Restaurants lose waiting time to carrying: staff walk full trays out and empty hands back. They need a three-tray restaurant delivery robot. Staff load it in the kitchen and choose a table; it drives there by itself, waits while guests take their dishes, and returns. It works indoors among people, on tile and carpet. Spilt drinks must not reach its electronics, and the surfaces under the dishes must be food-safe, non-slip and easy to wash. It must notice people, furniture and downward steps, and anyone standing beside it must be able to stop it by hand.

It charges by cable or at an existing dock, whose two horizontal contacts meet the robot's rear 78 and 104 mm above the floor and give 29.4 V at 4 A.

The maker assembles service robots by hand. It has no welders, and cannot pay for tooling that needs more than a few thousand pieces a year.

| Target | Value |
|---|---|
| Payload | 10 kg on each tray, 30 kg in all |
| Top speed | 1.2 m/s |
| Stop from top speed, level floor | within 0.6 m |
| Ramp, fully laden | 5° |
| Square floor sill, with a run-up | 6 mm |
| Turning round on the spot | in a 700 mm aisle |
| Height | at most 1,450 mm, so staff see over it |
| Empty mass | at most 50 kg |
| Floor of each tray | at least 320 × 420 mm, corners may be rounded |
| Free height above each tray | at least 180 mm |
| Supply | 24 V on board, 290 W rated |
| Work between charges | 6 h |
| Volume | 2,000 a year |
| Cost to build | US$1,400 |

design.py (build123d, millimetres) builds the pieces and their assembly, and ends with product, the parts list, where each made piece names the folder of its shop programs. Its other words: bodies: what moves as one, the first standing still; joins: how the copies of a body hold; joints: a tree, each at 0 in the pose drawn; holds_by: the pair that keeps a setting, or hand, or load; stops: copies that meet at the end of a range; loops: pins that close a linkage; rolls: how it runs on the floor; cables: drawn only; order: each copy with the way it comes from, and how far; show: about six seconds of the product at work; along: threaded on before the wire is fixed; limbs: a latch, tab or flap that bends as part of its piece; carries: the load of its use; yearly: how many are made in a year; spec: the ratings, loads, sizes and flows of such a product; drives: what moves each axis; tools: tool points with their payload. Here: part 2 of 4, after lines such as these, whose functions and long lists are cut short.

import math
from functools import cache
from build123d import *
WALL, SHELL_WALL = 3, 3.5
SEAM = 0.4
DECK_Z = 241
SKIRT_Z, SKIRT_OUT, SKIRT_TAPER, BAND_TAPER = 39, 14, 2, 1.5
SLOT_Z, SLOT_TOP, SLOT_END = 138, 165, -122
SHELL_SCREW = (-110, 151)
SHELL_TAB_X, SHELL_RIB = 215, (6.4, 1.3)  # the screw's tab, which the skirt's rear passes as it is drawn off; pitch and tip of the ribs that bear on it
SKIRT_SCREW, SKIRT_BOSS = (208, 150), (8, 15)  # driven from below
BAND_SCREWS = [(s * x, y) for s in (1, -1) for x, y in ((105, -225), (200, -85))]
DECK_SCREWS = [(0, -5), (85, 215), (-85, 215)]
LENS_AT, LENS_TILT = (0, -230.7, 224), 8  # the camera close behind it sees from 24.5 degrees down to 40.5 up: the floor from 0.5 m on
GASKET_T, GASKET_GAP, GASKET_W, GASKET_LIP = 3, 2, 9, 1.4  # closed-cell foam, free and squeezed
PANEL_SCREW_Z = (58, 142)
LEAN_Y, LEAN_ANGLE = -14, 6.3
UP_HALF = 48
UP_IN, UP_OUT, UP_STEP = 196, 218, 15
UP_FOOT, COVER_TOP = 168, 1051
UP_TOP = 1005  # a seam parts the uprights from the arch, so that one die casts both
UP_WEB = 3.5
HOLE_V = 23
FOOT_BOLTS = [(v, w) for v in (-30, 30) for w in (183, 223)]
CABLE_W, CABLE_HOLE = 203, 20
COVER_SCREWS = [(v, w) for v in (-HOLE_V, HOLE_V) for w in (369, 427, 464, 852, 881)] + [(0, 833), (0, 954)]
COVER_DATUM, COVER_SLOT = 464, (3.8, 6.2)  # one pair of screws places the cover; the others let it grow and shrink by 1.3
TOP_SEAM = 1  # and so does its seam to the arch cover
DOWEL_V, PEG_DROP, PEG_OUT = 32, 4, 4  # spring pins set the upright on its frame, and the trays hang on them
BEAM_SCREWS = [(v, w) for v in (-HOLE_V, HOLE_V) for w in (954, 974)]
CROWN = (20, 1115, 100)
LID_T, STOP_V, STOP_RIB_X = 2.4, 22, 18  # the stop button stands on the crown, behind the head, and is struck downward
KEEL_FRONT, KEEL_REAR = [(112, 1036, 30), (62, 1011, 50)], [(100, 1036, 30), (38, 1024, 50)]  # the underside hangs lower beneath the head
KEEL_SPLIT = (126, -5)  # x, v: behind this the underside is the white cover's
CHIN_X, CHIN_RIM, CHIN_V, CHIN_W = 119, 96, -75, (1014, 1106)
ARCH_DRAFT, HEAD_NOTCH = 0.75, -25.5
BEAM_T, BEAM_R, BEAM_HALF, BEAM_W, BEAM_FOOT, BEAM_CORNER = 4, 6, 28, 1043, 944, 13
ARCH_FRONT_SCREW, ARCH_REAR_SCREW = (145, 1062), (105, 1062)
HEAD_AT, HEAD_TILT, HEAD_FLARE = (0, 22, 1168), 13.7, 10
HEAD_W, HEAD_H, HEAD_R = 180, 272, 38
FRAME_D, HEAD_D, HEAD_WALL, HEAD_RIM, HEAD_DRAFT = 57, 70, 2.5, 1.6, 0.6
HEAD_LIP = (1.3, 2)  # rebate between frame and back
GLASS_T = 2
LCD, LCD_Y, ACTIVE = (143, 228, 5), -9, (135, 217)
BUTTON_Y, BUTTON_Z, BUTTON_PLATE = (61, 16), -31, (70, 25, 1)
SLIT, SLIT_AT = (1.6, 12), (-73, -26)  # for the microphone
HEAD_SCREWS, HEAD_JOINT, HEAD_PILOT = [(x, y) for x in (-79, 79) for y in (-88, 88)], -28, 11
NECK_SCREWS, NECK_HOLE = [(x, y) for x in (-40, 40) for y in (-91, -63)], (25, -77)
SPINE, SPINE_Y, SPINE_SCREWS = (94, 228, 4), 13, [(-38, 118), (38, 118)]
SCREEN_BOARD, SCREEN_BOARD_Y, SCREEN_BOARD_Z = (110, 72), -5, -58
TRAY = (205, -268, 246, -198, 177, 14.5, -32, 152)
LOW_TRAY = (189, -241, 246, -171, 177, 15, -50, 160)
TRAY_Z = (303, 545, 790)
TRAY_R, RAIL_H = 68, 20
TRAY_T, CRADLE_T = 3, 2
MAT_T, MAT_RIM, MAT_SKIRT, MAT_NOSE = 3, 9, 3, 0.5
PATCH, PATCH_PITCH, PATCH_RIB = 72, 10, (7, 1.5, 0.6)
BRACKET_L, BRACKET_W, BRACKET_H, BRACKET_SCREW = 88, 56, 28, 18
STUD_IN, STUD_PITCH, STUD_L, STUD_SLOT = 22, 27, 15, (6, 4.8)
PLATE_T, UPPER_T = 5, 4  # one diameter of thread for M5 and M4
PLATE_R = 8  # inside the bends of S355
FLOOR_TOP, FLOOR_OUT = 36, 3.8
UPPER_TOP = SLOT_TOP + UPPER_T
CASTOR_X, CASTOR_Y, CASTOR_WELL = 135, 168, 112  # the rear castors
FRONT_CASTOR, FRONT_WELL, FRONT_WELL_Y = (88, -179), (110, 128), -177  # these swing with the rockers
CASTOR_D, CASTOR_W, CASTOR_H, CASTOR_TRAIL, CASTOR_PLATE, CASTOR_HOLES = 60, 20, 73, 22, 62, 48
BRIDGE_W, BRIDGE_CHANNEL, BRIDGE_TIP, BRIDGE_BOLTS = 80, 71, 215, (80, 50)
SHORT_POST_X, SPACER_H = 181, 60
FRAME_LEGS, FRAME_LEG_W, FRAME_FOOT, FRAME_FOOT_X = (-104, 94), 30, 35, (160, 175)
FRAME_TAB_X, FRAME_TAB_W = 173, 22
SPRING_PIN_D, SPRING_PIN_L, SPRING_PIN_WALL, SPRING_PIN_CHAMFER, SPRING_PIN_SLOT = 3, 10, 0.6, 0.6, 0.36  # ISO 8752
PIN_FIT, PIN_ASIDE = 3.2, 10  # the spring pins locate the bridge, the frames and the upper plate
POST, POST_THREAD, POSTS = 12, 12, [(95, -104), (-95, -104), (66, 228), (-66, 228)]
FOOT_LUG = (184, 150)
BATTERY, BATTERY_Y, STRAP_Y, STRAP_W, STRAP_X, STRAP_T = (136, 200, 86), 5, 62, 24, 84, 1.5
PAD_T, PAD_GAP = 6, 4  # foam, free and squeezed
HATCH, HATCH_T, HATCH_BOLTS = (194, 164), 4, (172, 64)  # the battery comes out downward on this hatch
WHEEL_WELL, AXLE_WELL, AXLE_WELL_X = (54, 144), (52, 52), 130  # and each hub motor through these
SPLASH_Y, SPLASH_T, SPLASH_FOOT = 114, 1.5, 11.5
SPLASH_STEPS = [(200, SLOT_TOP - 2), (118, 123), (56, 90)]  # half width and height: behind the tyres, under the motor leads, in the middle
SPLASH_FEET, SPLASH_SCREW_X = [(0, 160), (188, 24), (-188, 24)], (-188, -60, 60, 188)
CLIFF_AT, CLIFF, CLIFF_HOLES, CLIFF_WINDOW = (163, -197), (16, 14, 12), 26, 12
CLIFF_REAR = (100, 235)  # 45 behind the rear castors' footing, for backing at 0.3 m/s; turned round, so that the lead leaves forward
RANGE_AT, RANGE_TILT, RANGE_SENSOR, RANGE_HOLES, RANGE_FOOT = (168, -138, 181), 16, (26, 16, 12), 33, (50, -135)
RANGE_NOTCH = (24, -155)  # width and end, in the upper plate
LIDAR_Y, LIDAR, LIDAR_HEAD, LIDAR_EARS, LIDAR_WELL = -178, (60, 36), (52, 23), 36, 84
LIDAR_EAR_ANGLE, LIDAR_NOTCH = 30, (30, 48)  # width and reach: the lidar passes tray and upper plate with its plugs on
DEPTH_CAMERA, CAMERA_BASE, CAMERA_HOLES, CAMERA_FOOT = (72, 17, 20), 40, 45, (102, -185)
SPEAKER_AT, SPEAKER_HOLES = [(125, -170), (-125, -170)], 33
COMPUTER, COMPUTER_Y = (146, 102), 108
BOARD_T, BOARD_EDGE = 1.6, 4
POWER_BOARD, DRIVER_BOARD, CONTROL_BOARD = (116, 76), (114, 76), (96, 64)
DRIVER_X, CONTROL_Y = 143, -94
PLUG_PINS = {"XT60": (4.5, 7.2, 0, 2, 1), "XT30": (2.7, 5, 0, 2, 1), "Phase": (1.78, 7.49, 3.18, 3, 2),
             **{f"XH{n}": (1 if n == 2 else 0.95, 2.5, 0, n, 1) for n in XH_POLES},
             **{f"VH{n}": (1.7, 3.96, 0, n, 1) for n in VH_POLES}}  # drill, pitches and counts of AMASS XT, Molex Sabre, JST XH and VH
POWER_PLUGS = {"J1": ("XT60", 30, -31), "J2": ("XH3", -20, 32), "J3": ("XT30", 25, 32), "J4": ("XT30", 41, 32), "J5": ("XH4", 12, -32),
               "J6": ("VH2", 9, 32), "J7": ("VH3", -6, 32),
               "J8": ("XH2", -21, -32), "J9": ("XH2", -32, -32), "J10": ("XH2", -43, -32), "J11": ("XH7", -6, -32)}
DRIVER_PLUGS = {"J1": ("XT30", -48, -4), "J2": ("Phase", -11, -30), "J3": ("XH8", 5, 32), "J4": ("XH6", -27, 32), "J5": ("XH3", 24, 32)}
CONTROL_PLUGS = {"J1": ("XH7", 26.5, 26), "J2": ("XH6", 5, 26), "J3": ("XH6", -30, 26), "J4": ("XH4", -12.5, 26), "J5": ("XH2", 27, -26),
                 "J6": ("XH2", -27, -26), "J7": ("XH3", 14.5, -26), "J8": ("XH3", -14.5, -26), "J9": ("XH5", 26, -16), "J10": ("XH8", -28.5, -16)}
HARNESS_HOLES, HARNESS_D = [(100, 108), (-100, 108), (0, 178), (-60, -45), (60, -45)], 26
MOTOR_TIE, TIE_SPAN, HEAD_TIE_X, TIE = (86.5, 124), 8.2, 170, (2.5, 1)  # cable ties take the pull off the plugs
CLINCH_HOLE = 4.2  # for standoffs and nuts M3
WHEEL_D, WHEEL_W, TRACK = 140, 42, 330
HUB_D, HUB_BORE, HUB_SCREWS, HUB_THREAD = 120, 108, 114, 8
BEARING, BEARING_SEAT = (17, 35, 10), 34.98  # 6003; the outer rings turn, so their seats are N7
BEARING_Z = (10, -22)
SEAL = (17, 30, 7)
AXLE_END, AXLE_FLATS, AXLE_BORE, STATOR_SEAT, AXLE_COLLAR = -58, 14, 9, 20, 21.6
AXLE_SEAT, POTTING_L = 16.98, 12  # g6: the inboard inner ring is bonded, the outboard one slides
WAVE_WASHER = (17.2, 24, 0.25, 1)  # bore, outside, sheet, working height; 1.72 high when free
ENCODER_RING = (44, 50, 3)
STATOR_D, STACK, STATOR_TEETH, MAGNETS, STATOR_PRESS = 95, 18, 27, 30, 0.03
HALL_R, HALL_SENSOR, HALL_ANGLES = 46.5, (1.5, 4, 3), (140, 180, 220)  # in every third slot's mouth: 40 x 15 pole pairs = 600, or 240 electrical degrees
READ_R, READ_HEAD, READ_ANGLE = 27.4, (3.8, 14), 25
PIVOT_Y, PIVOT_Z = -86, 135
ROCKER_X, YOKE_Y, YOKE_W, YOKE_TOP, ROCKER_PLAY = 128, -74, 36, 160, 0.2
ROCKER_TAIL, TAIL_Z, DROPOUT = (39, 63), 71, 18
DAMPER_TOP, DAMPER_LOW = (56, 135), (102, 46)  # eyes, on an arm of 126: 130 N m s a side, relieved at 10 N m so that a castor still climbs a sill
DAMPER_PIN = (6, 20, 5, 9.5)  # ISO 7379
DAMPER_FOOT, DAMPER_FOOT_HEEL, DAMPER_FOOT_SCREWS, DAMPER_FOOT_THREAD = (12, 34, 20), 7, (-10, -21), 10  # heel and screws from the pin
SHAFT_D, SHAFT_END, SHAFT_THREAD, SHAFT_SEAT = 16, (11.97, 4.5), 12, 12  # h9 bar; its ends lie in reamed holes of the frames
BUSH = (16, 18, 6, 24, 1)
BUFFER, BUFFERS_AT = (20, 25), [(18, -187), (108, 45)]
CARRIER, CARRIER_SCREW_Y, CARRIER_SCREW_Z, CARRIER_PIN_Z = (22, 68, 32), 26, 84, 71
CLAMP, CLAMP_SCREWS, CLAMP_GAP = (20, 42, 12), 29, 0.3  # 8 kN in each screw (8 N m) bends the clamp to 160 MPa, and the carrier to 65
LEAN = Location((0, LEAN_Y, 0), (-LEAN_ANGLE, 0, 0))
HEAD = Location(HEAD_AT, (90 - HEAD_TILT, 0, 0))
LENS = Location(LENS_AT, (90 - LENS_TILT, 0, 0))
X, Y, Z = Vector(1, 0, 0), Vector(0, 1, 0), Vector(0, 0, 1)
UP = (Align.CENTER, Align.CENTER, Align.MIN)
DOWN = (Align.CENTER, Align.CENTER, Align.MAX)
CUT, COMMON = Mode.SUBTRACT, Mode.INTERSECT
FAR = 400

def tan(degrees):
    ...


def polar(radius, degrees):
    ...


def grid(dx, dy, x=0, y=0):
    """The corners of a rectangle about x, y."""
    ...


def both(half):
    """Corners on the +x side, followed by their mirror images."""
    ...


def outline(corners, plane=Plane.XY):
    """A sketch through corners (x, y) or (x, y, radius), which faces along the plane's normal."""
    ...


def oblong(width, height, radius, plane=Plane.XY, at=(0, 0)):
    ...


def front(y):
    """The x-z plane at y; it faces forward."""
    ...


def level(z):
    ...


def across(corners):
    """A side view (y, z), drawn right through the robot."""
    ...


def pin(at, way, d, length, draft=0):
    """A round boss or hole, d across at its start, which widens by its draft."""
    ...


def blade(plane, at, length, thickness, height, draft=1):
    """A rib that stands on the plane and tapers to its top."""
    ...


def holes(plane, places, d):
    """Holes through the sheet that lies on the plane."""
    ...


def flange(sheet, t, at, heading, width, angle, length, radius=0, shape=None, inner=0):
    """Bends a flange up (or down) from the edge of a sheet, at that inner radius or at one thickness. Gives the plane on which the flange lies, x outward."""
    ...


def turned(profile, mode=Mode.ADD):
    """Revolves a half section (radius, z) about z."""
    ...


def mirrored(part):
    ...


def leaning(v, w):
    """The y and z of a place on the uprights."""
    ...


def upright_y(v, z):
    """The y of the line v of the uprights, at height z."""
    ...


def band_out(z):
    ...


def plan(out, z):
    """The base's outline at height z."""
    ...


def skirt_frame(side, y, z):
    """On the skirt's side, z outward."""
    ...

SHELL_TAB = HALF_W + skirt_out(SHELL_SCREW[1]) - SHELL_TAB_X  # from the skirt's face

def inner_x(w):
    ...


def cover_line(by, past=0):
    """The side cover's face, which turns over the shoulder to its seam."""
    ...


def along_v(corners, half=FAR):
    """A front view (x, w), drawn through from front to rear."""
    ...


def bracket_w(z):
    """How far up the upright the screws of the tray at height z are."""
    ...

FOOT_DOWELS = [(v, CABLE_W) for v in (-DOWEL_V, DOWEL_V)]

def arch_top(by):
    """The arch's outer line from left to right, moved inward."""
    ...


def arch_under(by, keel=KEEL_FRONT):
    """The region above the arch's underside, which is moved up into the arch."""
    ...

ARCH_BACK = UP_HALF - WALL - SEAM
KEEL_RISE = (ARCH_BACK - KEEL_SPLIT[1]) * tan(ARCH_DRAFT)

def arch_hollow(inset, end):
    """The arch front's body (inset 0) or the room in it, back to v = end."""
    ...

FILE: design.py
def head_opening():
    """The head stands in this opening of the chin."""
    return Solid.make_loft([oblong(HEAD_W + 5 + more, 300 + more, HEAD_R + 3, front(v), (0, CHIN_W[0] + 5.5 + 150)).outer_wire()
                            for v, more in ((-90, 2), (-40, 0))], True)


def keel_zone(gap):
    x, v = KEEL_SPLIT
    return Solid.extrude(outline(both([(x + gap - 1, v - gap), (x + gap, UP_HALF + 5)]), level(900)), Z * (BEAM_W - 900))


def make_arch_front():
    with BuildPart() as arch:
        add(arch_hollow(0, ARCH_BACK))
        add(along_v(arch_top(WALL + 0.3)), mode=COMMON)
        add(across([(-FAR, 900), (-FAR, UP_TOP + SEAM + (FAR + UP_HALF) * tan(0.6)), (UP_HALF, UP_TOP + SEAM), (UP_HALF, 900)]), mode=CUT)
        add(arch_hollow(WALL, UP_HALF), mode=CUT)
        add(head_opening(), mode=CUT)
        add(keel_zone(SEAM), mode=CUT)
        x, w = ARCH_FRONT_SCREW  # bosses
        seat = -BEAM_HALF - 2 * BEAM_T
        add([pin((side * x, seat, w), -Y, 7, UP_HALF + seat - 1, 1) for side in (1, -1)])
        add([pin((side * x, seat, w), -Y, 2.9, 9.6, -0.5) for side in (1, -1)], mode=CUT)
    return arch.part


def arch_lid(inset, start):
    """The arch cover's body (inset 0) or the room in it, from v = start."""
    with BuildPart() as lid:
        loft([outline(arch_top(inset + (v + UP_HALF) * tan(0.6) - (WALL - LID_T) * bool(inset)), front(v)) for v in (start, UP_HALF - inset)], ruled=True)
    return lid.part


def arch_wells():
    x, w = ARCH_REAR_SCREW
    return [pin((side * x, BEAM_HALF + 2 * BEAM_T, w), Y, 13, UP_HALF - BEAM_HALF - 2 * BEAM_T - WALL, 1.5) for side in (1, -1)]


def arch_keel(by):
    """All that lies above the arch cover's underside."""
    with BuildPart() as keel:
        loft([outline(arch_under(by + k * KEEL_RISE, corners), front(v)) for k, corners,
              v in ((1, KEEL_FRONT, KEEL_SPLIT[1]), (2, KEEL_REAR, UP_HALF))], ruled=True)
    return keel.part


def cover_rooms(gap):
    """What the arch cover leaves to the side covers."""
    sections = []
    for v, more in ((-UP_HALF - 1, gap + 1.1), (UP_HALF + 1, gap)):
        inside, outside = cover_line(WALL + 0.8 + more, TOP_SEAM + more), cover_line(-9, TOP_SEAM + more)
        sections.append(outline(both([(inside[0][0], UP_TOP + SEAM + gap), *inside[-2:], outside[-1], (FAR, COVER_TOP), (FAR, 900)]),
                                front(v)).outer_wire())
    return Solid.make_loft(sections, True)


def head_notch(gap):
    return Solid.extrude(outline(both([(HEAD_W / 2 + 3 + gap, -60), (HEAD_W / 2 + 2.4 + gap, HEAD_NOTCH + gap, 6)]), level(1080)), Z * 60)


STOP_SEAT = Location((0, STOP_V, CROWN[1] - (STOP_V + UP_HALF) * tan(0.6)), (-0.6, 0, 0))


def make_arch_cover():
    x, w = ARCH_REAR_SCREW
    seat = BEAM_HALF + 2 * BEAM_T
    with BuildPart() as keel:
        add(arch_keel(0))
        add(keel_zone(0), mode=COMMON)
        add(arch_keel(WALL), mode=CUT)
    with BuildPart() as cover:
        add(arch_lid(0, -UP_HALF))
        fillet([e for e in cover.edges().group_by(Axis.Y)[-1] if e.center().Z > UP_TOP - 10], 2)
        add(arch_lid(WALL, -UP_HALF - 1), mode=CUT)
        add(along_v(arch_under(2 * KEEL_RISE + 1, KEEL_REAR)), mode=COMMON)
        add(keel.part)
        add(cover_rooms(0), mode=CUT)
        add(head_notch(0), mode=CUT)
        add(arch_wells())
        add([pin((side * x, seat + 2.5, w), Y, 8.6, 10, 1.5) for side in (1, -1)], mode=CUT)
        add([pin((side * x, seat, w), Y, 4.5, 2.5) for side in (1, -1)], mode=CUT)
        rear = front(UP_HALF - WALL + 0.5)  # two ribs lead a blow on the stop button into the rear wall
        add([blade(rear, (side * STOP_RIB_X, CROWN[1] - 8), 2, 13.6, 42, 0.5) for side in (1, -1)])
        add(pin(STOP_SEAT.position + Z, -Z, 22.3, LID_T + 2), mode=CUT)
    return cover.part


BEAM_TOP = BEAM_W + BEAM_T
NECK_BOLTS = grid(80, 30, 0, 2)


def make_arch_beam():
    t, r, width, x = BEAM_T, BEAM_R, 2 * BEAM_HALF, UP_IN + UP_WEB
    back, root = r * tan(22.5), BEAM_HALF + t - r
    top, run = level(BEAM_W), BEAM_CORNER * math.sqrt(2) - 2 * back
    with BuildPart() as beam:
        extrude(oblong(2 * (x - BEAM_CORNER - back), width, 0, top), t)
        for heading in (0, 180):
            slope = flange(top, t, polar(x - BEAM_CORNER - back, heading), heading, width, -45, run, inner=r)
            start = BEAM_W - BEAM_CORNER - back
            leg = flange(slope, t, (run, 0), 0, width, -45, start - BEAM_FOOT, 4, inner=r)
            holes(leg, [(start - w, v) for v, w in BEAM_SCREWS], 4)
            extrude(oblong(COVER_SLOT[1], 4.2, 2, leg, (start - COVER_SCREWS[-1][1], 0)), t, mode=CUT)
        for (at, w), way, d in ((ARCH_FRONT_SCREW, -1, 3.9), (ARCH_REAR_SCREW, 1, 4)):
            for side in (1, -1):
                extrude(oblong(24 + 2 * t, 12, 0, top, (side * at, way * (root + 6))), t, mode=CUT)
                extrude([oblong(t, 10, 1.5, top, (side * at + end * (12 + t / 2), way * (root + 3))) for end in (1, -1)], t, mode=CUT)  # reliefs
                tab = flange(top, t, (side * at, way * root), way * 90, 24, 90, w + 8 - BEAM_TOP - r, 4, inner=r)
                holes(tab, [(w - BEAM_TOP - r, 0)], d)
        holes(top, NECK_BOLTS, 4)
    return beam.part


def make_neck_bracket():
    t, angle = BEAM_T, 90 + HEAD_TILT - LEAN_ANGLE
    back = Plane(LEAN.inverse() * HEAD * Pos(0, 0, -HEAD_D))
    corner = back.origin.Y + (BEAM_TOP - back.origin.Z) * tan(angle - 90)
    start = corner + (t + BEAM_R) * tan(angle / 2)
    with BuildPart() as bracket:
        extrude(outline(both([(55, start), (55, BEAM_HALF - 4, 5)]), level(BEAM_TOP)), t)
        flange(level(BEAM_TOP), t, (0, start), -90, 110, angle, 48, 6, inner=BEAM_R)
        holes(level(BEAM_TOP), NECK_BOLTS, 4.5)
        holes(back.offset(-t), NECK_SCREWS, 4.5)
        holes(back.offset(-t), [NECK_HOLE], 22)
    return bracket.part


def head_section(inset, z):
    """The head is widest where frame and back meet; its top rises toward the back."""
    less, rise = inset + (abs(z + FRAME_D) - FRAME_D) * tan(HEAD_DRAFT), min(-z, FRAME_D) * tan(HEAD_FLARE)
    return oblong(HEAD_W - 2 * less, HEAD_H - 2 * less + rise, HEAD_R - less, level(z), (0, rise / 2))


def button_frame(y, z=BUTTON_Z):
    """On the head's side, z outward."""
    return Location(Plane((HEAD_W / 2 - z * tan(HEAD_DRAFT), y, z), x_dir=Y, z_dir=(1, 0, tan(HEAD_DRAFT))))


def frame_room(wall):
    with BuildPart() as room:
        loft([head_section(wall, z) for z in (-FRAME_D, -GLASS_T - wall)])
    return room.part


def make_head_frame():
    ledge = -GLASS_T - HEAD_WALL
    with BuildPart() as frame:
        loft([head_section(0, z) for z in (-FRAME_D, 0)])
        fillet(frame.edges().group_by(Axis.Z)[-1], 0.8)
        add(frame_room(HEAD_WALL), mode=CUT)
        extrude(head_section(HEAD_RIM, 0), -GLASS_T, mode=CUT)
        extrude(head_section(HEAD_LIP[0], -FRAME_D), HEAD_LIP[1] + 0.2, mode=CUT)
        extrude(oblong(LCD[0] + 2, LCD[1] + 2, 2, level(0), (0, LCD_Y)), ledge, mode=CUT)
        add([pin((x, y, HEAD_JOINT), Z, 6.6, ledge - HEAD_JOINT, 0.7) for x, y in HEAD_SCREWS])
        add([pin((x, y, HEAD_JOINT), Z, 2.9, HEAD_PILOT, -0.6) for x, y in HEAD_SCREWS], mode=CUT)
        add([pin((x, y, HEAD_JOINT + HEAD_PILOT), Z, 4, -HEAD_JOINT - HEAD_PILOT, 0.7) for x, y in HEAD_SCREWS], mode=CUT)
        add([pin((HEAD_W / 2 - 5, y, BUTTON_Z), X, 19.3, 10) for y in BUTTON_Y], mode=CUT)
        extrude(oblong(*SLIT, 0.7, Plane.YZ.offset(HEAD_W / 2 - 5), SLIT_AT), 10, mode=CUT)
    return frame.part


def back_body(inset):
    """The head's back, or the room in it."""
    with BuildPart() as body:
        loft([head_section(inset, z) for z in (-HEAD_D + inset, -FRAME_D)])
        fillet(body.edges().group_by(Axis.Z)[0], 8 - inset)
    return body.part


SCREEN_SCREWS = grid(SCREEN_BOARD[0] - 2 * BOARD_EDGE, SCREEN_BOARD[1] - 2 * BOARD_EDGE, 0, SCREEN_BOARD_Y)


def back_bosses():
    floor = -HEAD_D + 1.5
    return [pin((x, y, HEAD_JOINT), -Z, 10.4, HEAD_JOINT - floor, 0.7) for x, y in HEAD_SCREWS]


def make_head_back():
    floor = -HEAD_D + HEAD_WALL
    with BuildPart() as back:
        add(back_body(0))
        add(back_body(HEAD_WALL), mode=CUT)
        extrude(head_section(HEAD_LIP[0] + 0.15, -FRAME_D) - head_section(HEAD_WALL, -FRAME_D), HEAD_LIP[1])
        add(back_bosses())
        add([pin((x, y, HEAD_JOINT - 2.5), -Z, 7, 45, 0.7) for x, y in HEAD_SCREWS], mode=CUT)
        add([pin((x, y, HEAD_JOINT), -Z, 3.9, 2.5) for x, y in HEAD_SCREWS], mode=CUT)
        add([pin((x, y, -HEAD_D), Z, 4.5, HEAD_WALL) for x, y in NECK_SCREWS + SPINE_SCREWS], mode=CUT)
        add([pin((x, y, SCREEN_BOARD_Z), -Z, 5.8, SCREEN_BOARD_Z - floor, 1) for x, y in SCREEN_SCREWS])
        add([pin((x, y, SCREEN_BOARD_Z), -Z, 2.4, SCREEN_BOARD_Z - floor, -0.5) for x, y in SCREEN_SCREWS], mode=CUT)
        add(pin((*NECK_HOLE, -HEAD_D), Z, 16.2, HEAD_WALL), mode=CUT)  # GX16 socket
    return back.part


def make_head_spine():
    """Inside the head's back. It leads a push on the screen into the neck bracket."""
    floor = level(-HEAD_D + HEAD_WALL)
    with BuildPart() as spine:
        extrude(oblong(*SPINE[:2], 6, floor, (0, SPINE_Y)), SPINE[2])
        extrude(oblong(SPINE[0] - 40, SPINE[1] - 90, 8, floor, (0, SPINE_Y + 20)), SPINE[2], mode=CUT)
        holes(floor, NECK_SCREWS + SPINE_SCREWS, 4)
        holes(floor, [NECK_HOLE], 16.2)
    return spine.part


def make_button_plate():
    with BuildPart() as plate:
        with BuildSketch():
            SlotOverall(*BUTTON_PLATE[:2])
            with GridLocations(BUTTON_Y[0] - BUTTON_Y[1], 0, 2, 1):
                Circle(19.2 / 2, mode=CUT)
        extrude(amount=BUTTON_PLATE[2])
    return plate.part


def make_display_bezel():  # border and screen lie under one sheet of glass, which is drawn in two parts
    with BuildPart() as bezel:
        extrude(head_section(HEAD_RIM + 0.5, 0), -GLASS_T)
        chamfer(bezel.edges().group_by(Axis.Z)[-1], 0.4)
        extrude(oblong(ACTIVE[0] + 2, ACTIVE[1] + 2, 2, level(0), (0, LCD_Y)), -GLASS_T, mode=CUT)  # 1 mm of room round the glass
    return bezel.part


def make_display_panel():
    with BuildPart() as panel:
        extrude(oblong(*LCD[:2], 1.5, level(-GLASS_T), (0, LCD_Y)), -LCD[2])
        extrude(oblong(*ACTIVE, 1, level(0), (0, LCD_Y)), -GLASS_T)  # the touch screen
        extrude(oblong(100, 22, 1, level(-GLASS_T - LCD[2]), (0, LCD_Y - 85)), -2)  # timing and touch board
        extrude(oblong(24, 6, 0, level(-GLASS_T - LCD[2] - 2), (0, LCD_Y - 80)), -2)
    return panel.part


# ---------------------------------------------------------------- trays, about the middle of their undersides

LEVELS = [(LOW_TRAY, TRAY_Z[0]), (TRAY, TRAY_Z[1]), (TRAY, TRAY_Z[2])]


def bracket_y(z):
    return leaning(0, bracket_w(z))[0]


def tray_studs(size):
    """Four a side, of which three pass the bracket too: so the two upper trays are alike, though the uprights lean."""
    z = TRAY_Z[size != LOW_TRAY]
    return [(side * (inner_x(z) - STUD_IN), bracket_y(z) + k * STUD_PITCH) for side in (1, -1) for k in (-1, 0, 1, 2)]


def tray_plan(size, inset, z=0):
    half, y0, y1 = size[:3]
    return oblong(2 * (half - inset), y1 - y0 - 2 * inset, TRAY_R - inset, level(z), (0, (y0 + y1) / 2))


def tray(size):
    half, y0, y1, rail0, rail1, rear = size[:6]
    t = TRAY_T
    with BuildPart() as pan:
        extrude(tray_plan(size, 2 * t), t)
        for side in (1, -1):
            flange(Plane.XY, t, (side * (half - 2 * t), (rail0 + rail1) / 2), 90 - side * 90, rail1 - rail0, 90, RAIL_H - 2 * t, 1.5)
        flange(Plane.XY, t, (0, y1 - 2 * t), 90, 2 * (half - TRAY_R - 1), 90, rear - 2 * t, 1.5)
        holes(Plane.XY, tray_studs(size), 4)
    return pan.part


def mat(size):
    """A ribbed silicone mat, which caps the tray's four corners and its front edge."""
    half, y0, y1, rail0, rail1 = size[:5]
    top, edge = TRAY_T + MAT_T, 2 * TRAY_T + 0.3
    foot, crest, height = PATCH_RIB
    columns, rows, ribs = int((2 * half - 16) // PATCH), int((y1 - y0 - 16) // PATCH), []
    for i in range(columns):
        for j in range(rows):
            patch = Plane(Location(((i - (columns - 1) / 2) * PATCH, (y0 + y1) / 2 + (j - (rows - 1) / 2) * PATCH, top), 45 if (i + j) % 2 else -45))
            corner = i in (0, columns - 1) and j in (0, rows - 1)
            lengths = {k: PATCH * math.sqrt(2) - 2 * abs(k) * PATCH_PITCH - foot - 2 for k in range(-4, 5)}
            ribs += [blade(patch, (0, k * PATCH_PITCH), length, foot, height, math.degrees(math.atan2(foot - crest, 2 * height)))
                     for k, length in lengths.items() if not corner or abs(k) < 4]
    with BuildPart() as pad:
        extrude(tray_plan(size, 0, -MAT_SKIRT), MAT_SKIRT + MAT_RIM)
        fillet(pad.edges().filter_by(Plane.XY), 1.2)
        extrude(tray_plan(size, edge - 0.6, -MAT_SKIRT), MAT_SKIRT + TRAY_T, mode=CUT)
        extrude(tray_plan(size, edge - 0.6, top), MAT_RIM, mode=CUT)
        with Locations([(side * half, (rail0 + rail1) / 2) for side in (1, -1)]):
            Box(2 * edge, rail1 - rail0 + 1, 40, mode=CUT)
        with Locations((0, y0, -MAT_NOSE - 20), (0, y1)):
            Box(2 * (half - TRAY_R) - 1, 2 * edge, 40, mode=CUT)
        add(ribs, clean=False)
    return pad.part


def cradle(size):
    """A cross member under the tray; its cheeks stand outside the rails."""
    half, (y0, y1), t = size[0], size[6:], CRADLE_T
    flat, middle = half + 0.3 - t, (y0 + y1) / 2
    with BuildPart() as member:
        extrude(oblong(2 * flat, y1 - y0, 0, level(-t), (0, middle)), t)
        for side in (1, -1):
            flange(level(-t), t, (side * flat, middle), 90 - side * 90, y1 - y0, 90, RAIL_H - t - 1, 1.5)
        for y, heading in ((y0, -90), (y1, 90)):
            flange(level(-t), t, (0, y), heading, 2 * half - 160, -90, 7, 2)
        extrude(oblong(2 * half - 170, y1 - y0 - 70, 20, level(-t), (0, middle)), t, mode=CUT)
        holes(level(-t), tray_studs(size), 4.8)
    return member.part


def make_tray():
    return tray(TRAY)


def make_low_tray():
    return tray(LOW_TRAY)


def make_mat():
    return mat(TRAY)


def make_low_mat():
    return mat(LOW_TRAY)


def make_tray_cradle():
    return cradle(TRAY)


def make_low_cradle():
    return cradle(LOW_TRAY)


def make_left_bracket():
    """A shelf with two gussets; its origin is on the upright's face, level with the shelf's top."""
    t, shelf = CRADLE_T, level(-CRADLE_T)
    half, leg = BRACKET_L / 2 - 2 * t, BRACKET_H - 2 * t
    with BuildPart() as bracket:
        extrude(oblong(BRACKET_W - 2 * t, 2 * half, 0, shelf, (-BRACKET_W / 2 - t, 0)), t)
        back = flange(shelf, t, (-2 * t, 0), 0, 2 * half - 4, -90, leg, 3)
        for v in (-DOWEL_V, DOWEL_V):  # flared notches, by which it hangs on the pegs
            x, y = map(sum, zip((BRACKET_SCREW - 2 * t, 0), polar(v, 90 - LEAN_ANGLE), polar(PEG_DROP, -LEAN_ANGLE)))
            r = SPRING_PIN_D / 2
            side = [(x - r, PIN_FIT / 2, r), (leg - 2, PIN_FIT / 2), (leg, PIN_FIT / 2 + 1)]
            extrude(outline([(a, y + b, *rest) for a, b, *rest in side] + [(a, y - b, *rest) for a, b, *rest in side[::-1]], back), t, mode=CUT)
        holes(back, [(BRACKET_SCREW - 2 * t + polar(v, LEAN_ANGLE)[1], polar(v, LEAN_ANGLE)[0]) for v in (-HOLE_V, HOLE_V)], 5.5)
        width = BRACKET_W - 2 * t - 2
        for side in (1, -1):
            gusset = [(0, -width / 2), (0, width / 2), (2, width / 2), (2, width / 2 + 2 * t + 2), (leg - 3, width / 2 + 2 * t + 2),
                      (leg - 3, width / 2 - 4, 3), (5, -width / 2, 2)]
            flange(shelf, t, (-BRACKET_W + width / 2, side * half), side * 90, width, -90, 0, shape=[(p[0], -side * p[1], *p[2:]) for p in gusset])
        extrude([oblong(*STUD_SLOT, 2.3, shelf, (-STUD_IN, k * STUD_PITCH)) for k in (-1, 0, 1)], t, mode=CUT)  # they take up the width
    return bracket.part


def make_right_bracket():
    return mirrored(make_left_bracket())


# ---------------------------------------------------------------- chassis

FLOOR = level(FLOOR_TOP - PLATE_T)
UPPER = level(SLOT_TOP)
SIDES = (1, -1)  # left, right
CASTORS = [(side * x, y) for x, y in (FRONT_CASTOR, (CASTOR_X, CASTOR_Y)) for side in SIDES]
FRAME_FEET = [(side * x, y) for side in SIDES for y in FRAME_LEGS for x in FRAME_FOOT_X]
FRAME_TABS = [(side * FRAME_TAB_X, y) for side in SIDES for y in FRAME_LEGS]
BRIDGE_FEET = grid(*BRIDGE_BOLTS, 0, CASTOR_Y)
BRIDGE_PINS = [(side * BRIDGE_BOLTS[0] / 2, CASTOR_Y) for side in SIDES]
FOOT_PINS, TAB_PINS = ([(side * x, y + math.copysign(PIN_ASIDE, y)) for side in SIDES for y in FRAME_LEGS] for x in (sum(FRAME_FOOT_X) / 2, FRAME_TAB_X))
SHORT_POSTS = [(side * SHORT_POST_X, -CASTOR_Y) for side in SIDES]
SKIRT_SCREWS = [(side * SKIRT_SCREW[0], SKIRT_SCREW[1]) for side in SIDES]
DAMPER_X, DAMPER_FOOT_X = ROCKER_X - DAMPER_PIN[1] / 2, ROCKER_X - DAMPER_PIN[1]
DAMPER_FEET = [(side * (DAMPER_FOOT_X - DAMPER_FOOT[0] / 2), DAMPER_LOW[0] + y) for side in SIDES for y in DAMPER_FOOT_SCREWS]
RANGE_FEET = [(side * RANGE_AT[0] + end * RANGE_FOOT[0] / 2, RANGE_FOOT[1]) for side in SIDES for end in (-1, 1)]
RANGE = Location((0, *RANGE_AT[1:]), (90 + RANGE_TILT, 0, 0))
BUFFERS = [(side * x, y) for side in SIDES for x, y in BUFFERS_AT]
CLIFFS = [(side * x, y) for x, y in (CLIFF_AT, CLIFF_REAR) for side in SIDES]
CLIFF_SCREWS = [(x + side * CLIFF_HOLES / 2, y) for x, y in CLIFFS for side in SIDES]
SPLASH_SCREWS = [(x, SPLASH_Y + 7.5) for x in SPLASH_SCREW_X]
SPLASH_LIP = SPLASH_STEPS[1][1] + 2 * SPLASH_T
STRAP_FEET = grid(2 * STRAP_X, 2 * STRAP_Y)
LIDAR_SCREWS = [(x, LIDAR_Y + y) for x, y in (polar(LIDAR_EARS, LIDAR_EAR_ANGLE + 120 * k) for k in range(3))]
SPEAKER_SCREWS = [p for at in SPEAKER_AT for p in grid(SPEAKER_HOLES, SPEAKER_HOLES, *at)]
CAMERA_FEET = [(side * CAMERA_FOOT[0] / 2, CAMERA_FOOT[1]) for side in SIDES]
FOOT_LUGS = [(side * FOOT_LUG[0], FOOT_LUG[1]) for side in SIDES]
TRAY_FLOOR = SLOT_Z
HATCH_SCREWS = grid(*HATCH_BOLTS)
BATTERY_Z = FLOOR_TOP - PLATE_T
BATTERY_TOP = BATTERY_Z + BATTERY[2]


def board_holes(size, x=0, y=0):
    return grid(size[0] - 2 * BOARD_EDGE, size[1] - 2 * BOARD_EDGE, x, y)

def make_floor_plate():
    with BuildPart() as plate:
        extrude(plan(FLOOR_OUT, FLOOR.origin.Z), PLATE_T, dir=Z)
        holes(FLOOR, CASTORS[2:], CASTOR_WELL)
        extrude([oblong(*FRONT_WELL, FRONT_WELL[0] / 2, FLOOR, (x, FRONT_WELL_Y)) for x, _ in CASTORS[:2]], PLATE_T, mode=CUT)
        for well, x in ((WHEEL_WELL, TRACK / 2 - 2), (AXLE_WELL, AXLE_WELL_X)):
            extrude([oblong(*well, 5, FLOOR, (side * x, 0)) for side in SIDES], PLATE_T, mode=CUT)
        extrude(oblong(BATTERY[0] + 9, BATTERY[1] + 13, 3, FLOOR, (0, BATTERY_Y)), PLATE_T, mode=CUT)
        extrude([oblong(2 * STRAP_X + 21, STRAP_W + 4, 4, FLOOR, (0, end * STRAP_Y)) for end in (-1, 1)], PLATE_T, mode=CUT)
        holes(FLOOR, BRIDGE_FEET + HATCH_SCREWS, 5)
        holes(FLOOR, POSTS + BUFFERS, 6.6)
        holes(FLOOR, FRAME_FEET + DAMPER_FEET, 5.5)
        holes(FLOOR, SKIRT_SCREWS, 10)  # for screw and driver
        holes(FLOOR, SHORT_POSTS, 4.5)
        holes(FLOOR, SPLASH_SCREWS + CLIFF_SCREWS, 4)
        holes(FLOOR, CLIFFS, CLIFF_WINDOW)
        holes(FLOOR, BRIDGE_PINS + FOOT_PINS, SPRING_PIN_D)
    return plate.part


def make_castor_bridge():
    """A channel on the floor plate, with a raised wing over each rear castor."""
    t, r, base = PLATE_T, PLATE_R, level(FLOOR_TOP)
    start, rise = BRIDGE_CHANNEL + t + r, CASTOR_H - FLOOR_TOP - t - 2 * r
    with BuildPart() as bridge:
        extrude(oblong(2 * (BRIDGE_CHANNEL - r), BRIDGE_W, 0, base), t)
        for heading in (0, 180):
            leg = flange(base, t, polar(BRIDGE_CHANNEL - r, heading), heading, BRIDGE_W, 90, rise, inner=r)
            wing = flange(leg, t, (rise, 0), 0, BRIDGE_W, -90, BRIDGE_TIP - start, 14, inner=r)
            holes(wing, grid(CASTOR_HOLES, CASTOR_HOLES, CASTOR_X - start), 5)
            holes(wing, board_holes(DRIVER_BOARD, DRIVER_X - start), CLINCH_HOLE)
        holes(level(CASTOR_H), [(x, y - CASTOR_Y) for x, y in SKIRT_SCREWS], CLINCH_HOLE)
        holes(base, grid(*BRIDGE_BOLTS), 5.5)
        holes(base, [(side * BRIDGE_BOLTS[0] / 2, 0) for side in SIDES], PIN_FIT)
        holes(base, board_holes(POWER_BOARD), CLINCH_HOLE)
    return bridge.part


def make_left_frame():
    """It straddles the wheel, carries the rockers' shaft and the upper plate, and takes the upright's foot."""
    t = PLATE_T
    (nose, fore), (aft, tail) = ((y - FRAME_LEG_W / 2, y + FRAME_LEG_W / 2) for y in FRAME_LEGS)
    web, low, high = Plane.YZ.offset(UP_IN - t), FLOOR_TOP + t + PLATE_R, SLOT_TOP - t - PLATE_R
    y0, y1, top = upright_y(-42, 200), upright_y(42, 200), DECK_Z - WALL - GASKET_T - 0.5
    with BuildPart() as frame:
        extrude(outline([(nose, low), (fore, low), (fore, 105, 40), (aft, 105, 40), (aft, low), (tail, low), (tail, high), (y1, high, 5),
                         (y1, top, 6), (y0, top, 6), (y0, high, 5), (nose, high)], web), t)
        for y in FRAME_LEGS:
            flange(web, t, (y, low), -90, FRAME_LEG_W, -90, FRAME_FOOT, 5, inner=PLATE_R)
            flange(web, t, (y + math.copysign(FRAME_LEG_W - FRAME_TAB_W, y) / 2, high), 90, FRAME_TAB_W, -90, 23, 5, inner=PLATE_R)
        holes(level(FLOOR_TOP), FRAME_FEET[:4], 5)
        holes(level(FLOOR_TOP), FOOT_PINS[:2], PIN_FIT)
        holes(level(SLOT_TOP - t), FRAME_TABS[:2], 5)
        holes(level(SLOT_TOP - t), TAB_PINS[:2], SPRING_PIN_D)
        holes(web, [leaning(v, w) for v, w in FOOT_BOLTS], 6.6)
        holes(web, [leaning(v, w) for v, w in FOOT_DOWELS], SPRING_PIN_D)
        holes(web, [leaning(0, CABLE_W)], CABLE_HOLE + 8)
        holes(web, [(PIVOT_Y, PIVOT_Z)], SHAFT_SEAT)
    return frame.part


def make_right_frame():
    return mirrored(make_left_frame())


def make_post():
    length = SLOT_TOP - FLOOR_TOP
    with BuildPart() as post:
        Box(POST, POST, length, align=UP)
        with Locations(level(length), Plane.XY.rotated((180, 0, 0))):
            Hole(3, POST_THREAD)
        add([pin((0, -POST / 2, z - FLOOR_TOP), Y, 4, POST) for z in PANEL_SCREW_Z], mode=CUT)
    return post.part


def make_short_post():
    """It carries the lidar's tray."""
    length = TRAY_FLOOR - FLOOR_TOP
    with BuildPart() as post:
        Box(POST, POST, length, align=UP)
        with Locations(level(length), Plane.XY.rotated((180, 0, 0))):
            Hole(2, POST_THREAD)
    return post.part


def make_splash_wall():
    """It stands between the tyres and the boards; the motors' leads are tied to its two lips."""
    t, wall, low = SPLASH_T, front(SPLASH_Y), FLOOR_TOP + 2 * SPLASH_T
    (x0, z0), (x1, z1), (x2, z2) = SPLASH_STEPS
    with BuildPart() as splash:
        extrude(outline(both([(x0, low), (x0, z0, 4), (x1, z0, 4), (x1, z1, 4), (x2, z1, 4), (x2, z2, 4)]), wall), t)
        for x, width in SPLASH_FEET:
            flange(wall, t, (x, low), -90, width, -90, SPLASH_FOOT, 3)
        for side in SIDES:
            flange(wall, t, (side * MOTOR_TIE[0], z1), 90, 24, -90, 14, 3)
        holes(level(FLOOR_TOP), SPLASH_SCREWS, 4.5)
        holes(level(SPLASH_LIP - t), [(side * MOTOR_TIE[0] + end * (TIE_SPAN + TIE[1]) / 2, MOTOR_TIE[1]) for side in SIDES for end in (-1, 1)], 3.2)
    return splash.part


UPPER_STANDOFFS = board_holes(COMPUTER, 0, COMPUTER_Y) + board_holes(CONTROL_BOARD, 0, CONTROL_Y)


def lidar_notch(plane):
    width, reach = LIDAR_NOTCH
    return oblong(width, reach, 3, plane, (0, LIDAR_Y + reach / 2))


def make_upper_plate():
    with BuildPart() as plate:
        extrude(plan(-WALL, SLOT_TOP), UPPER_T, dir=Z)
        extrude([oblong(80, 118, 4, UPPER, (side * (UP_IN - PLATE_T - 0.5 + 40), upright_y(0, SLOT_TOP))) for side in SIDES], UPPER_T, mode=CUT)
        holes(UPPER, POSTS, 6.6)
        holes(UPPER, FRAME_TABS, 5.5)
        holes(UPPER, TAB_PINS, PIN_FIT)
        holes(UPPER, BAND_SCREWS + DECK_SCREWS + CAMERA_FEET + RANGE_FEET + FOOT_LUGS, 4)
        holes(UPPER, SPEAKER_SCREWS, 3)
        holes(UPPER, UPPER_STANDOFFS, CLINCH_HOLE)
        holes(UPPER, HARNESS_HOLES, HARNESS_D)
        holes(UPPER, [(0, LIDAR_Y)], LIDAR_WELL)  # the lidar is changed through this, and the cooling air comes in
        extrude(lidar_notch(UPPER), UPPER_T, mode=CUT)
        extrude([oblong(RANGE_NOTCH[0], 100, 4, UPPER, (side * RANGE_AT[0], RANGE_NOTCH[1] - 50)) for side in SIDES], UPPER_T, mode=CUT)
        extrude([oblong(30 - 8 * abs(k), 5, 2.4, UPPER, (x, y + 10 * k)) for x, y in SPEAKER_AT for k in (-1, 0, 1)], UPPER_T, mode=CUT)  # sound
    return plate.part


def make_lidar_tray():
    """The floor and back wall of the scanning slot."""
    t, floor = 2, level(TRAY_FLOOR)
    y, z = SHELL_SCREW
    back, wall = SLOT_END - t, UP_IN + 1
    side_x = SHELL_TAB_X + (z - TRAY_FLOOR) * tan(SKIRT_TAPER) - 2 * t * tan(45 + SKIRT_TAPER / 2)
    with BuildPart() as tray:
        extrude(plan(band_out(TRAY_FLOOR) - 0.8, TRAY_FLOOR), t, dir=Z)
        extrude(oblong(2 * SHELL_TAB_X, FAR, 0, floor, (0, back - FAR / 2)), t, mode=COMMON)
        extrude([oblong(side_x - wall - 3, y + 10 - back, 0, floor, (side * (side_x + wall + 3) / 2, (y + 10 + back) / 2)) for side in SIDES], t)
        flange(floor, t, (0, back), 90, 2 * wall, 90, SLOT_TOP - 0.4 - TRAY_FLOOR - 2 * t, 1)
        for side in SIDES:
            flange(floor, t, (side * side_x, y), 90 - side * 90, 20, 90 + SKIRT_TAPER, 15, 3)
            holes(Plane(skirt_frame(side, y, z)).offset(-SHELL_TAB - t), [(0, 0)], CLINCH_HOLE)
        holes(floor, [(0, LIDAR_Y)], LIDAR[0] + 1)
        extrude(lidar_notch(floor), t, mode=CUT)
        holes(floor, LIDAR_SCREWS, CLINCH_HOLE)
        holes(floor, SHORT_POSTS, 4.5)
    return tray.part


def make_camera_bracket():
    t, angle, foot = 2, 90 + LENS_TILT, level(UPPER_TOP)
    back = Plane(LENS * Pos(0, 0, -DEPTH_CAMERA[2]))
    start = back.origin.Y - (back.origin.Z - UPPER_TOP) * tan(LENS_TILT) + 2 * t * tan(angle / 2)
    with BuildPart() as bracket:
        (span, y), half = CAMERA_FOOT, DEPTH_CAMERA[0] / 2 - 4
        extrude(outline(both([(half, start), (half, y - 8, 3), (span / 2 + 7, y - 8, 4), (span / 2 + 7, y + 8, 4)]), foot), t)
        flange(foot, t, (0, start), -90, 2 * half, angle, 56, 4)
        holes(foot, CAMERA_FEET, 4.5)
        holes(back.offset(-t), [(side * CAMERA_HOLES / 2, 0) for side in SIDES], 3.4)
    return bracket.part


def make_range_bracket():
    """Its leg leans forward over its foot."""
    t, angle, foot = 2, 90 + RANGE_TILT, level(UPPER_TOP)
    back = Plane(RANGE * Pos(0, 0, -RANGE_SENSOR[2] - t))
    start = back.origin.Y + (back.origin.Z - UPPER_TOP) * tan(RANGE_TILT) - 2 * t * tan(angle / 2)
    (span, y), width = RANGE_FOOT, RANGE_HOLES + 10
    with BuildPart() as bracket:
        extrude(outline(both([(span / 2 + 7, y - 7, 4), (span / 2 + 7, start - t, 3), (width / 2, start - t), (width / 2, start)]), foot), t)
        flange(foot, t, (0, start), 90, width, angle, 19, 3)
        holes(foot, [(side * span / 2, y) for side in SIDES], 4.5)
        holes(back, [(side * RANGE_HOLES / 2, 0) for side in SIDES], 3)
    return bracket.part


def make_battery_hatch():
    t, floor, (width, length, _) = HATCH_T, level(BATTERY_Z - HATCH_T), BATTERY
    ends, (x, y) = [BATTERY_Y + end * (length / 2 + 0.5 - t) for end in (-1, 1)], (size / 2 for size in HATCH)
    with BuildPart() as hatch:
        extrude(outline(both([(width / 2, ends[0]), (width / 2, -y, 3), (x, -y, 6), (x, y, 6), (width / 2, y, 3), (width / 2, ends[1])]), floor), t)
        for end, heading in zip(ends, (-90, 90)):
            flange(floor, t, (0, end), heading, width, 90, 18, 4)
        holes(floor, STRAP_FEET, 4)
        holes(floor, HATCH_SCREWS, 5.5)
    return hatch.part


def make_battery_strap():
    t, top, half = STRAP_T, level(BATTERY_TOP + PAD_GAP), BATTERY[0] / 2 + 0.5
    drop = BATTERY[2] + PAD_GAP - 3 * t
    with BuildPart() as strap:
        extrude(oblong(2 * (half - t), STRAP_W, 0, top), t)
        for heading in (0, 180):
            leg = flange(top, t, polar(half - t, heading), heading, STRAP_W, -90, drop)
            foot = flange(leg, t, (drop, 0), 0, STRAP_W, 90, STRAP_X + 8 - half - 2 * t, 3)
            holes(foot, [(STRAP_X - half - 2 * t, 0)], 4.5)
    return strap.part


def make_battery_pad():
    with BuildPart() as pad:
        extrude(oblong(BATTERY[0] - 16, STRAP_W - 4, 2), -PAD_T)
    return pad.part


def bare_board(size, plugs=()):
    with BuildPart() as board:
        with BuildSketch():
            RectangleRounded(*size, 3)
            with Locations(board_holes(size)):
                Circle(1.6, mode=CUT)
            for kind, x, y in plugs:
                d, *pattern = PLUG_PINS[kind]
                with Locations((x, y)), GridLocations(*pattern):
                    Circle(d / 2, mode=CUT)
        extrude(amount=BOARD_T)
    return board.part


def make_power_board():
    return bare_board(POWER_BOARD, POWER_PLUGS.values())


def make_motor_driver():
    return bare_board(DRIVER_BOARD, DRIVER_PLUGS.values())


def make_control_board():
    return bare_board(CONTROL_BOARD, CONTROL_PLUGS.values())


# ---------------------------------------------------------------- suspension

AXLE_Z = WHEEL_D / 2
CLAMP_Z = AXLE_Z - AXLE_FLATS / 2
CARRIER_X, CARRIER_TOP = ROCKER_X - CARRIER[0] / 2, CLAMP_Z + CLAMP_GAP + CARRIER[2]
AXLE_BED, AXLE_SLOT, SLOT_LEAD = CARRIER_TOP - AXLE_Z - AXLE_FLATS / 2, BEARING[0] + 0.1, 0.8
CLAMP_THREAD, CARRIER_THREAD = 15, 13
FRAME_X = UP_IN - PLATE_T
EAR_X = FRAME_X - ROCKER_PLAY - BUSH[4]
SHAFT_L = 2 * (FRAME_X + SHAFT_END[1])


def make_left_rocker():
    """A web inboard of the wheel. A yoke reaches over the tyre, so that the wheel's load falls between the two bushes."""
    t, r, web = PLATE_T, PLATE_R, Plane.YZ.offset(ROCKER_X)
    (x, y), (tail0, tail1), half = FRONT_CASTOR, ROCKER_TAIL, CASTOR_PLATE / 2
    top, low, tail, bed = YOKE_TOP - t - r, CASTOR_H + t + r, TAIL_Z + t + r, AXLE_Z + AXLE_FLATS / 2 + 0.5
    fork = both([(CARRIER[1] / 2 + 2, CLAMP_Z, 3), (DROPOUT / 2 + 2, CLAMP_Z), (DROPOUT / 2, CLAMP_Z + 4), (DROPOUT / 2, bed, 1)])[::-1]
    (eye_y, eye_z), side, ahead, drop = DAMPER_TOP, YOKE_W / 2, YOKE_Y - PIVOT_Y, top - PIVOT_Z
    with BuildPart() as rocker:
        extrude(outline([(y - half, low), (fork[0][0], low, 12), *fork, (fork[-1][0], tail, 2), (tail1, tail), (eye_y + 10, eye_z + 10, 8),
                         (eye_y - 12, eye_z + 10, 8), (10, 121, 30), (YOKE_Y + side, top), (YOKE_Y - side, top), (PIVOT_Y - side, top - 3, 8),
                         (SLOT_END, TRAY_FLOOR - 11, 20), (y - half, low + 16, 8)], web), t)
        span = EAR_X - ROCKER_X - 2 * (t + r)
        yoke = flange(web, t, (YOKE_Y, top), 90, YOKE_W, 90, span, inner=r)
        ear = flange(yoke, t, (span, 0), 0, YOKE_W, 90, 0, inner=r,
                     shape=[(0, -side), (drop + side, ahead - 9, 14), (drop + side, ahead + side, side - 2), (3, ahead + side, 8), (0, side)])
        holes(ear, [(drop, ahead)], BUSH[1])
        holes(web, [(PIVOT_Y, PIVOT_Z)], BUSH[1])
        holes(web, [DAMPER_TOP], DAMPER_PIN[2])
        plate, tip = ROCKER_X - r - x + half, ROCKER_X - r - BUFFERS_AT[0][0] + BUFFER[0] / 2  # over the castor, and on to the front buffer
        flange(web, t, (y, low), -90, 2 * half, -90, 0, inner=r, shape=[(0, -half), (tip, -half, 6), (tip, 3, 6), (plate, half, 10), (0, half)])
        flange(web, t, ((tail0 + tail1) / 2, tail), -90, tail1 - tail0, -90, ROCKER_X - r - BUFFERS_AT[1][0] + BUFFER[0] / 2 + 1, 4, inner=r)
        holes(level(CASTOR_H), grid(CASTOR_HOLES, CASTOR_HOLES, x, y), 5)
        holes(web, [(end * CARRIER_SCREW_Y, CARRIER_SCREW_Z) for end in (-1, 1)], 6.6)
        holes(web, [(end * CARRIER_SCREW_Y, CARRIER_PIN_Z) for end in (-1, 1)], SPRING_PIN_D)
    return rocker.part


def make_right_rocker():
    return mirrored(make_left_rocker())


def make_damper_foot():
    """Its origin is under the pin, which goes in from either side."""
    width, length, height = DAMPER_FOOT
    with BuildPart() as foot:
        with Locations((0, DAMPER_FOOT_HEEL - length / 2)):
            Box(width, length, height, align=UP)
        add(pin((-width / 2, 0, DAMPER_LOW[1] - FLOOR_TOP), X, DAMPER_PIN[2], width), mode=CUT)
        add([pin((0, y, 0), Z, 5, DAMPER_FOOT_THREAD) for y in DAMPER_FOOT_SCREWS], mode=CUT)
    return foot.part


def shaft_end():
    """Radius and depth, from the end face inward."""
    r, (d, length) = SHAFT_D / 2, SHAFT_END
    return [(d / 2 - 0.5, 0), (d / 2, 0.5), (d / 2, length), (r - 0.5, length), (r, length + 0.5)]


def make_pivot_shaft():
    with BuildPart() as shaft:
        turned([(0, 0), *shaft_end(), *((r, SHAFT_L - z) for r, z in shaft_end()[::-1]), (0, SHAFT_L)])
        with Locations(level(SHAFT_L), Plane.XY.rotated((180, 0, 0))):
            Hole(3, SHAFT_THREAD)
    return shaft.part


def make_carrier():
    """It is fitted with its slot downward, so that it bears on the axle and the wheel comes out below."""
    width, length, height = CARRIER
    with BuildPart() as carrier:
        Box(width, length, height, align=UP)
        mouth = both([(AXLE_SLOT / 2 + SLOT_LEAD, height), (AXLE_SLOT / 2, height - SLOT_LEAD), (AXLE_SLOT / 2, AXLE_BED)])
        add(across(mouth), mode=CUT)
        for end in (-1, 1):
            add(pin((0, end * CLAMP_SCREWS / 2, height), -Z, 6, CLAMP_THREAD), mode=CUT)
            add(pin((width / 2, end * CARRIER_SCREW_Y, CARRIER_TOP - CARRIER_SCREW_Z), -X, 6, CARRIER_THREAD), mode=CUT)
            add(pin((width / 2, end * CARRIER_SCREW_Y, CARRIER_TOP - CARRIER_PIN_Z), -X, SPRING_PIN_D, width), mode=CUT)
    return carrier.part


def make_axle_clamp():
    with BuildPart() as clamp:
        Box(*CLAMP, align=UP)
        with GridLocations(0, CLAMP_SCREWS, 1, 2):
            Hole(3.3)
    return clamp.part


# ---------------------------------------------------------------- hub motor

RIM, BOSS_R, HUB_DRAFT = WHEEL_W / 2, 22, 0.6
HUB_WEB, HUB_BOSS, HUB_STEP, HUB_CAP = 17.5, 9.5, 11, 24
COVER_T, SPIGOT, COVER_BOSS = 3.5, 6, (-30, -11.5)
RING_GROOVE = (52.8, -19.2, -17.1)  # root radius, from, to: for an O-ring 105 x 1.5
HUB_BOLTS = [polar(HUB_SCREWS / 2, 60 * k) for k in range(6)]
STATOR_Z, LEAD_HOLE = (-3, BEARING_Z[0] - WAVE_WASHER[3]), (-7.5, 6)
SEAT_FLAT, FLATS_TO = 9, ROCKER_X + PLATE_T - TRACK / 2
RING_SEAT, RING_Z, RING_SHOULDER = ENCODER_RING[0] - 0.04, COVER_BOSS[1] - ENCODER_RING[2], 23


def hub_outside():
    top = BEARING_Z[0] + BEARING[2]
    return [(HUB_D / 2, -RIM), (HUB_D / 2 - HUB_DRAFT, RIM, 1.5), (BOSS_R + 2, RIM, 1.5), (BOSS_R, HUB_CAP), (0, HUB_CAP), (0, top + 1),
            (13.5, top + 1), (14, top)]


def hub_web():
    """The cast face inside the hub, from the bearing's boss to the magnets' step."""
    r = HUB_BORE / 2
    return [(BOSS_R, HUB_BOSS), (BOSS_R + 0.5, HUB_WEB, 1.5), (r - 1.7, HUB_WEB, 1.5), (r - 1.3, HUB_STEP)]


def make_hub():
    r, seat = HUB_BORE / 2, BEARING_SEAT / 2
    with BuildPart() as hub:
        turned([*hub_outside(), (seat, BEARING_Z[0] + BEARING[2]), (seat, HUB_BOSS + 0.4), (seat + 0.4, HUB_BOSS), *hub_web(), (r, HUB_STEP),
                (r, -RIM + 0.6), (r + 0.35, -RIM)])
        add([pin((x, y, -RIM), Z, 3, HUB_THREAD) for x, y in HUB_BOLTS], mode=CUT)
    return hub.part


def cover_faces():
    """The hub cover's two cast faces, from the encoder ring's shoulder outward and back."""
    r, low = HUB_BORE / 2, COVER_BOSS[0]
    return [(RING_SHOULDER, RING_Z), (RING_SHOULDER + 0.4, -RIM, 1.5), (r - 5.5, -RIM, 1.5), (r - 5, -RIM + SPIGOT)], [(HUB_D / 2 - 0.2, -RIM - COVER_T),
            (BOSS_R + 0.5, -RIM - COVER_T, 1.5), (BOSS_R, low)]


def make_hub_cover():
    r, seat, (low, high), (root, z0, z1) = HUB_BORE / 2 - 0.03, BEARING_SEAT / 2, COVER_BOSS, RING_GROOVE
    inside, outside = cover_faces()
    with BuildPart() as cover:
        turned([*inside, (r - 0.4, -RIM + SPIGOT), (r, -RIM + SPIGOT - 0.4), (r, z1), (root, z1), (root, z0), (r, z0), (r, -RIM), (HUB_D / 2, -RIM),
                *outside,
                (SEAL[1] / 2 + 0.15, low), (SEAL[1] / 2, low + 0.5), (SEAL[1] / 2, BEARING_Z[1]), (seat, BEARING_Z[1]), (seat, high - 0.4),
                (seat + 0.4, high), (RING_SEAT / 2 - 0.4, high), (RING_SEAT / 2, high - 0.4), (RING_SEAT / 2, RING_Z)])
        add([pin((x, y, -RIM), -Z, 3.4, COVER_T) for x, y in HUB_BOLTS], mode=CUT)
    return cover.part


def make_tyre():
    with BuildPart() as tyre:
        turned([(HUB_D / 2, -RIM), (WHEEL_D / 2, -RIM, 5), (WHEEL_D / 2, RIM - 1.5, 5), (HUB_D / 2 - HUB_DRAFT * (1 - 1.5 / WHEEL_W), RIM - 1.5)])
    return tyre.part


def axle_profile():
    """From the outboard end inward."""
    r, end = AXLE_SEAT / 2, BEARING_Z[0] + BEARING[2] - 0.3
    collar, seat = BEARING_Z[1] + BEARING[2], (STATOR_SEAT + STATOR_PRESS) / 2
    return [(r - 0.5, end), (r, end - 0.5), (r, STATOR_Z[1]), (seat - 0.3, STATOR_Z[1]), (seat, STATOR_Z[1] - 0.3), (seat, STATOR_Z[0]),
            (AXLE_COLLAR / 2, STATOR_Z[0]),
            (AXLE_COLLAR / 2, collar), (r, collar), (r, AXLE_END + 1), (r - 0.6, AXLE_END)]


def make_axle():
    z, d = LEAD_HOLE
    with BuildPart() as axle:
        turned([(0, axle_profile()[0][1]), *axle_profile(), (0, AXLE_END)])
        add(pin((0, 0, AXLE_END), Z, AXLE_BORE, z + d / 2 - AXLE_END), mode=CUT)
        add(pin((0, 0, z), Y, d, AXLE_COLLAR), mode=CUT)  # the leads come in here
        with Locations([(0, side * (AXLE_FLATS / 2 + 5), FLATS_TO) for side in SIDES]):
            Box(20, 10, 30, align=DOWN, mode=CUT)
        with Locations((0, SEAT_FLAT + 5, STATOR_Z[0])):  # keys the stator
            Box(20, 10, BEARING_Z[0] - STATOR_Z[0], align=UP, mode=CUT)
    return axle.part


STACK_Z = sum(STATOR_Z) / 2 - 2
COIL_END = STACK_Z - STACK / 2 - 3
HALLS = [Rot(0, 0, angle) * Pos(HALL_R, 0, COIL_END) for angle in HALL_ANGLES]


def make_stator():
    with BuildPart() as stator:
        with BuildSketch(level(STACK_Z - STACK / 2)):
            Circle(35)
            with PolarLocations(40, STATOR_TEETH):
                Rectangle(12, 4)
            with PolarLocations(STATOR_D / 2 - 1.1, STATOR_TEETH):
                Rectangle(2, 8.6)
            Circle(31, mode=CUT)
        extrude(amount=STACK)
        turned([(5, STATOR_Z[0]), (15, STATOR_Z[0]), (15, -1), (31, -1), (31, 3), (15, 3), (15, STATOR_Z[1]), (5, STATOR_Z[1])])
        with BuildSketch(level(STATOR_Z[0])):
            Circle(STATOR_SEAT / 2)
            with Locations((0, SEAT_FLAT + 5.02)):
                Rectangle(20, 10, mode=CUT)
        extrude(amount=STATOR_Z[1] - STATOR_Z[0], mode=CUT)
        holes(level(-1), [polar(23, a) for a in (-30, -90, -150, 150)], 11)
        with Locations(HALLS):  # notches in the tooth tips
            Box(HALL_SENSOR[0] + 1, HALL_SENSOR[1], 3 + HALL_SENSOR[2], align=UP, mode=CUT)
    return stator.part


def make_winding():
    """A coil on every tooth, and the ring of links that joins them."""
    with BuildPart() as coil:
        with BuildSketch(Plane.YZ.offset(35.2)):
            with Locations((0, STACK_Z)):
                RectangleRounded(7.8, STACK + 6, 3)
                Rectangle(4, STACK, mode=CUT)
        extrude(amount=9.6)
    with BuildPart() as winding:
        with PolarLocations(0, STATOR_TEETH):
            add(coil.part)
        turned([(33, STACK_Z - STACK / 2 - 2.5), (36.5, STACK_Z - STACK / 2 - 2.5), (36.5, STACK_Z - STACK / 2 - 0.5),
                (33, STACK_Z - STACK / 2 - 0.5)])
    return winding.part


def make_magnet_ring():
    with BuildPart() as ring:
        with BuildSketch(level(HUB_STEP)):
            Circle(HUB_BORE / 2 - 0.03)
            Circle(STATOR_D / 2 + 3.2, mode=CUT)
            with PolarLocations(STATOR_D / 2 + 2, MAGNETS):
                Rectangle(3, 9)
        extrude(amount=-STACK - 2)
    return ring.part


def make_hall_board():
    """It lies on the coils' ends, and its three sensors stand in the slots' mouths, 0.75 from the magnets."""
    with BuildPart() as board:
        with BuildSketch(level(COIL_END)):
            SlotArc(CenterArc((0, 0), 43.5, HALL_ANGLES[0] - 4, HALL_ANGLES[-1] - HALL_ANGLES[0] + 8), 7.5)
        extrude(amount=-BOARD_T)
        with Locations(HALLS):
            Box(*HALL_SENSOR[:2], 3 + HALL_SENSOR[2], align=UP)
    return board.part


def make_encoder_ring():
    bore, outer, width = ENCODER_RING
    with BuildPart() as ring:
        with Locations((0, 0, RING_Z)):
            Cylinder(outer / 2, width, align=UP)
            Hole(bore / 2)
    return ring.part


def make_encoder_head():
    with BuildPart() as head:
        with Locations(Rot(0, 0, READ_ANGLE) * Pos(READ_R, 0, RING_Z)):
            Box(*READ_HEAD, -1 - RING_Z, align=UP)
    return head.part


def make_wave_washer():
    """It presses the outboard bearing's inner ring with 26 N, and takes up the stack's tolerance, -0.3 to +0.55."""
    bore, outer, t, height = WAVE_WASHER
    wave = lambda d: Edge.make_spline([(*polar(d / 2, a), (height - t) / 2 * (1 + polar(1, 3 * a)[0])) for a in range(0, 360, 10)], periodic=True)
    with BuildPart() as washer:
        extrude(Face.make_surface_from_curves(wave(bore), wave(outer)), t, dir=Z)
    return washer.part
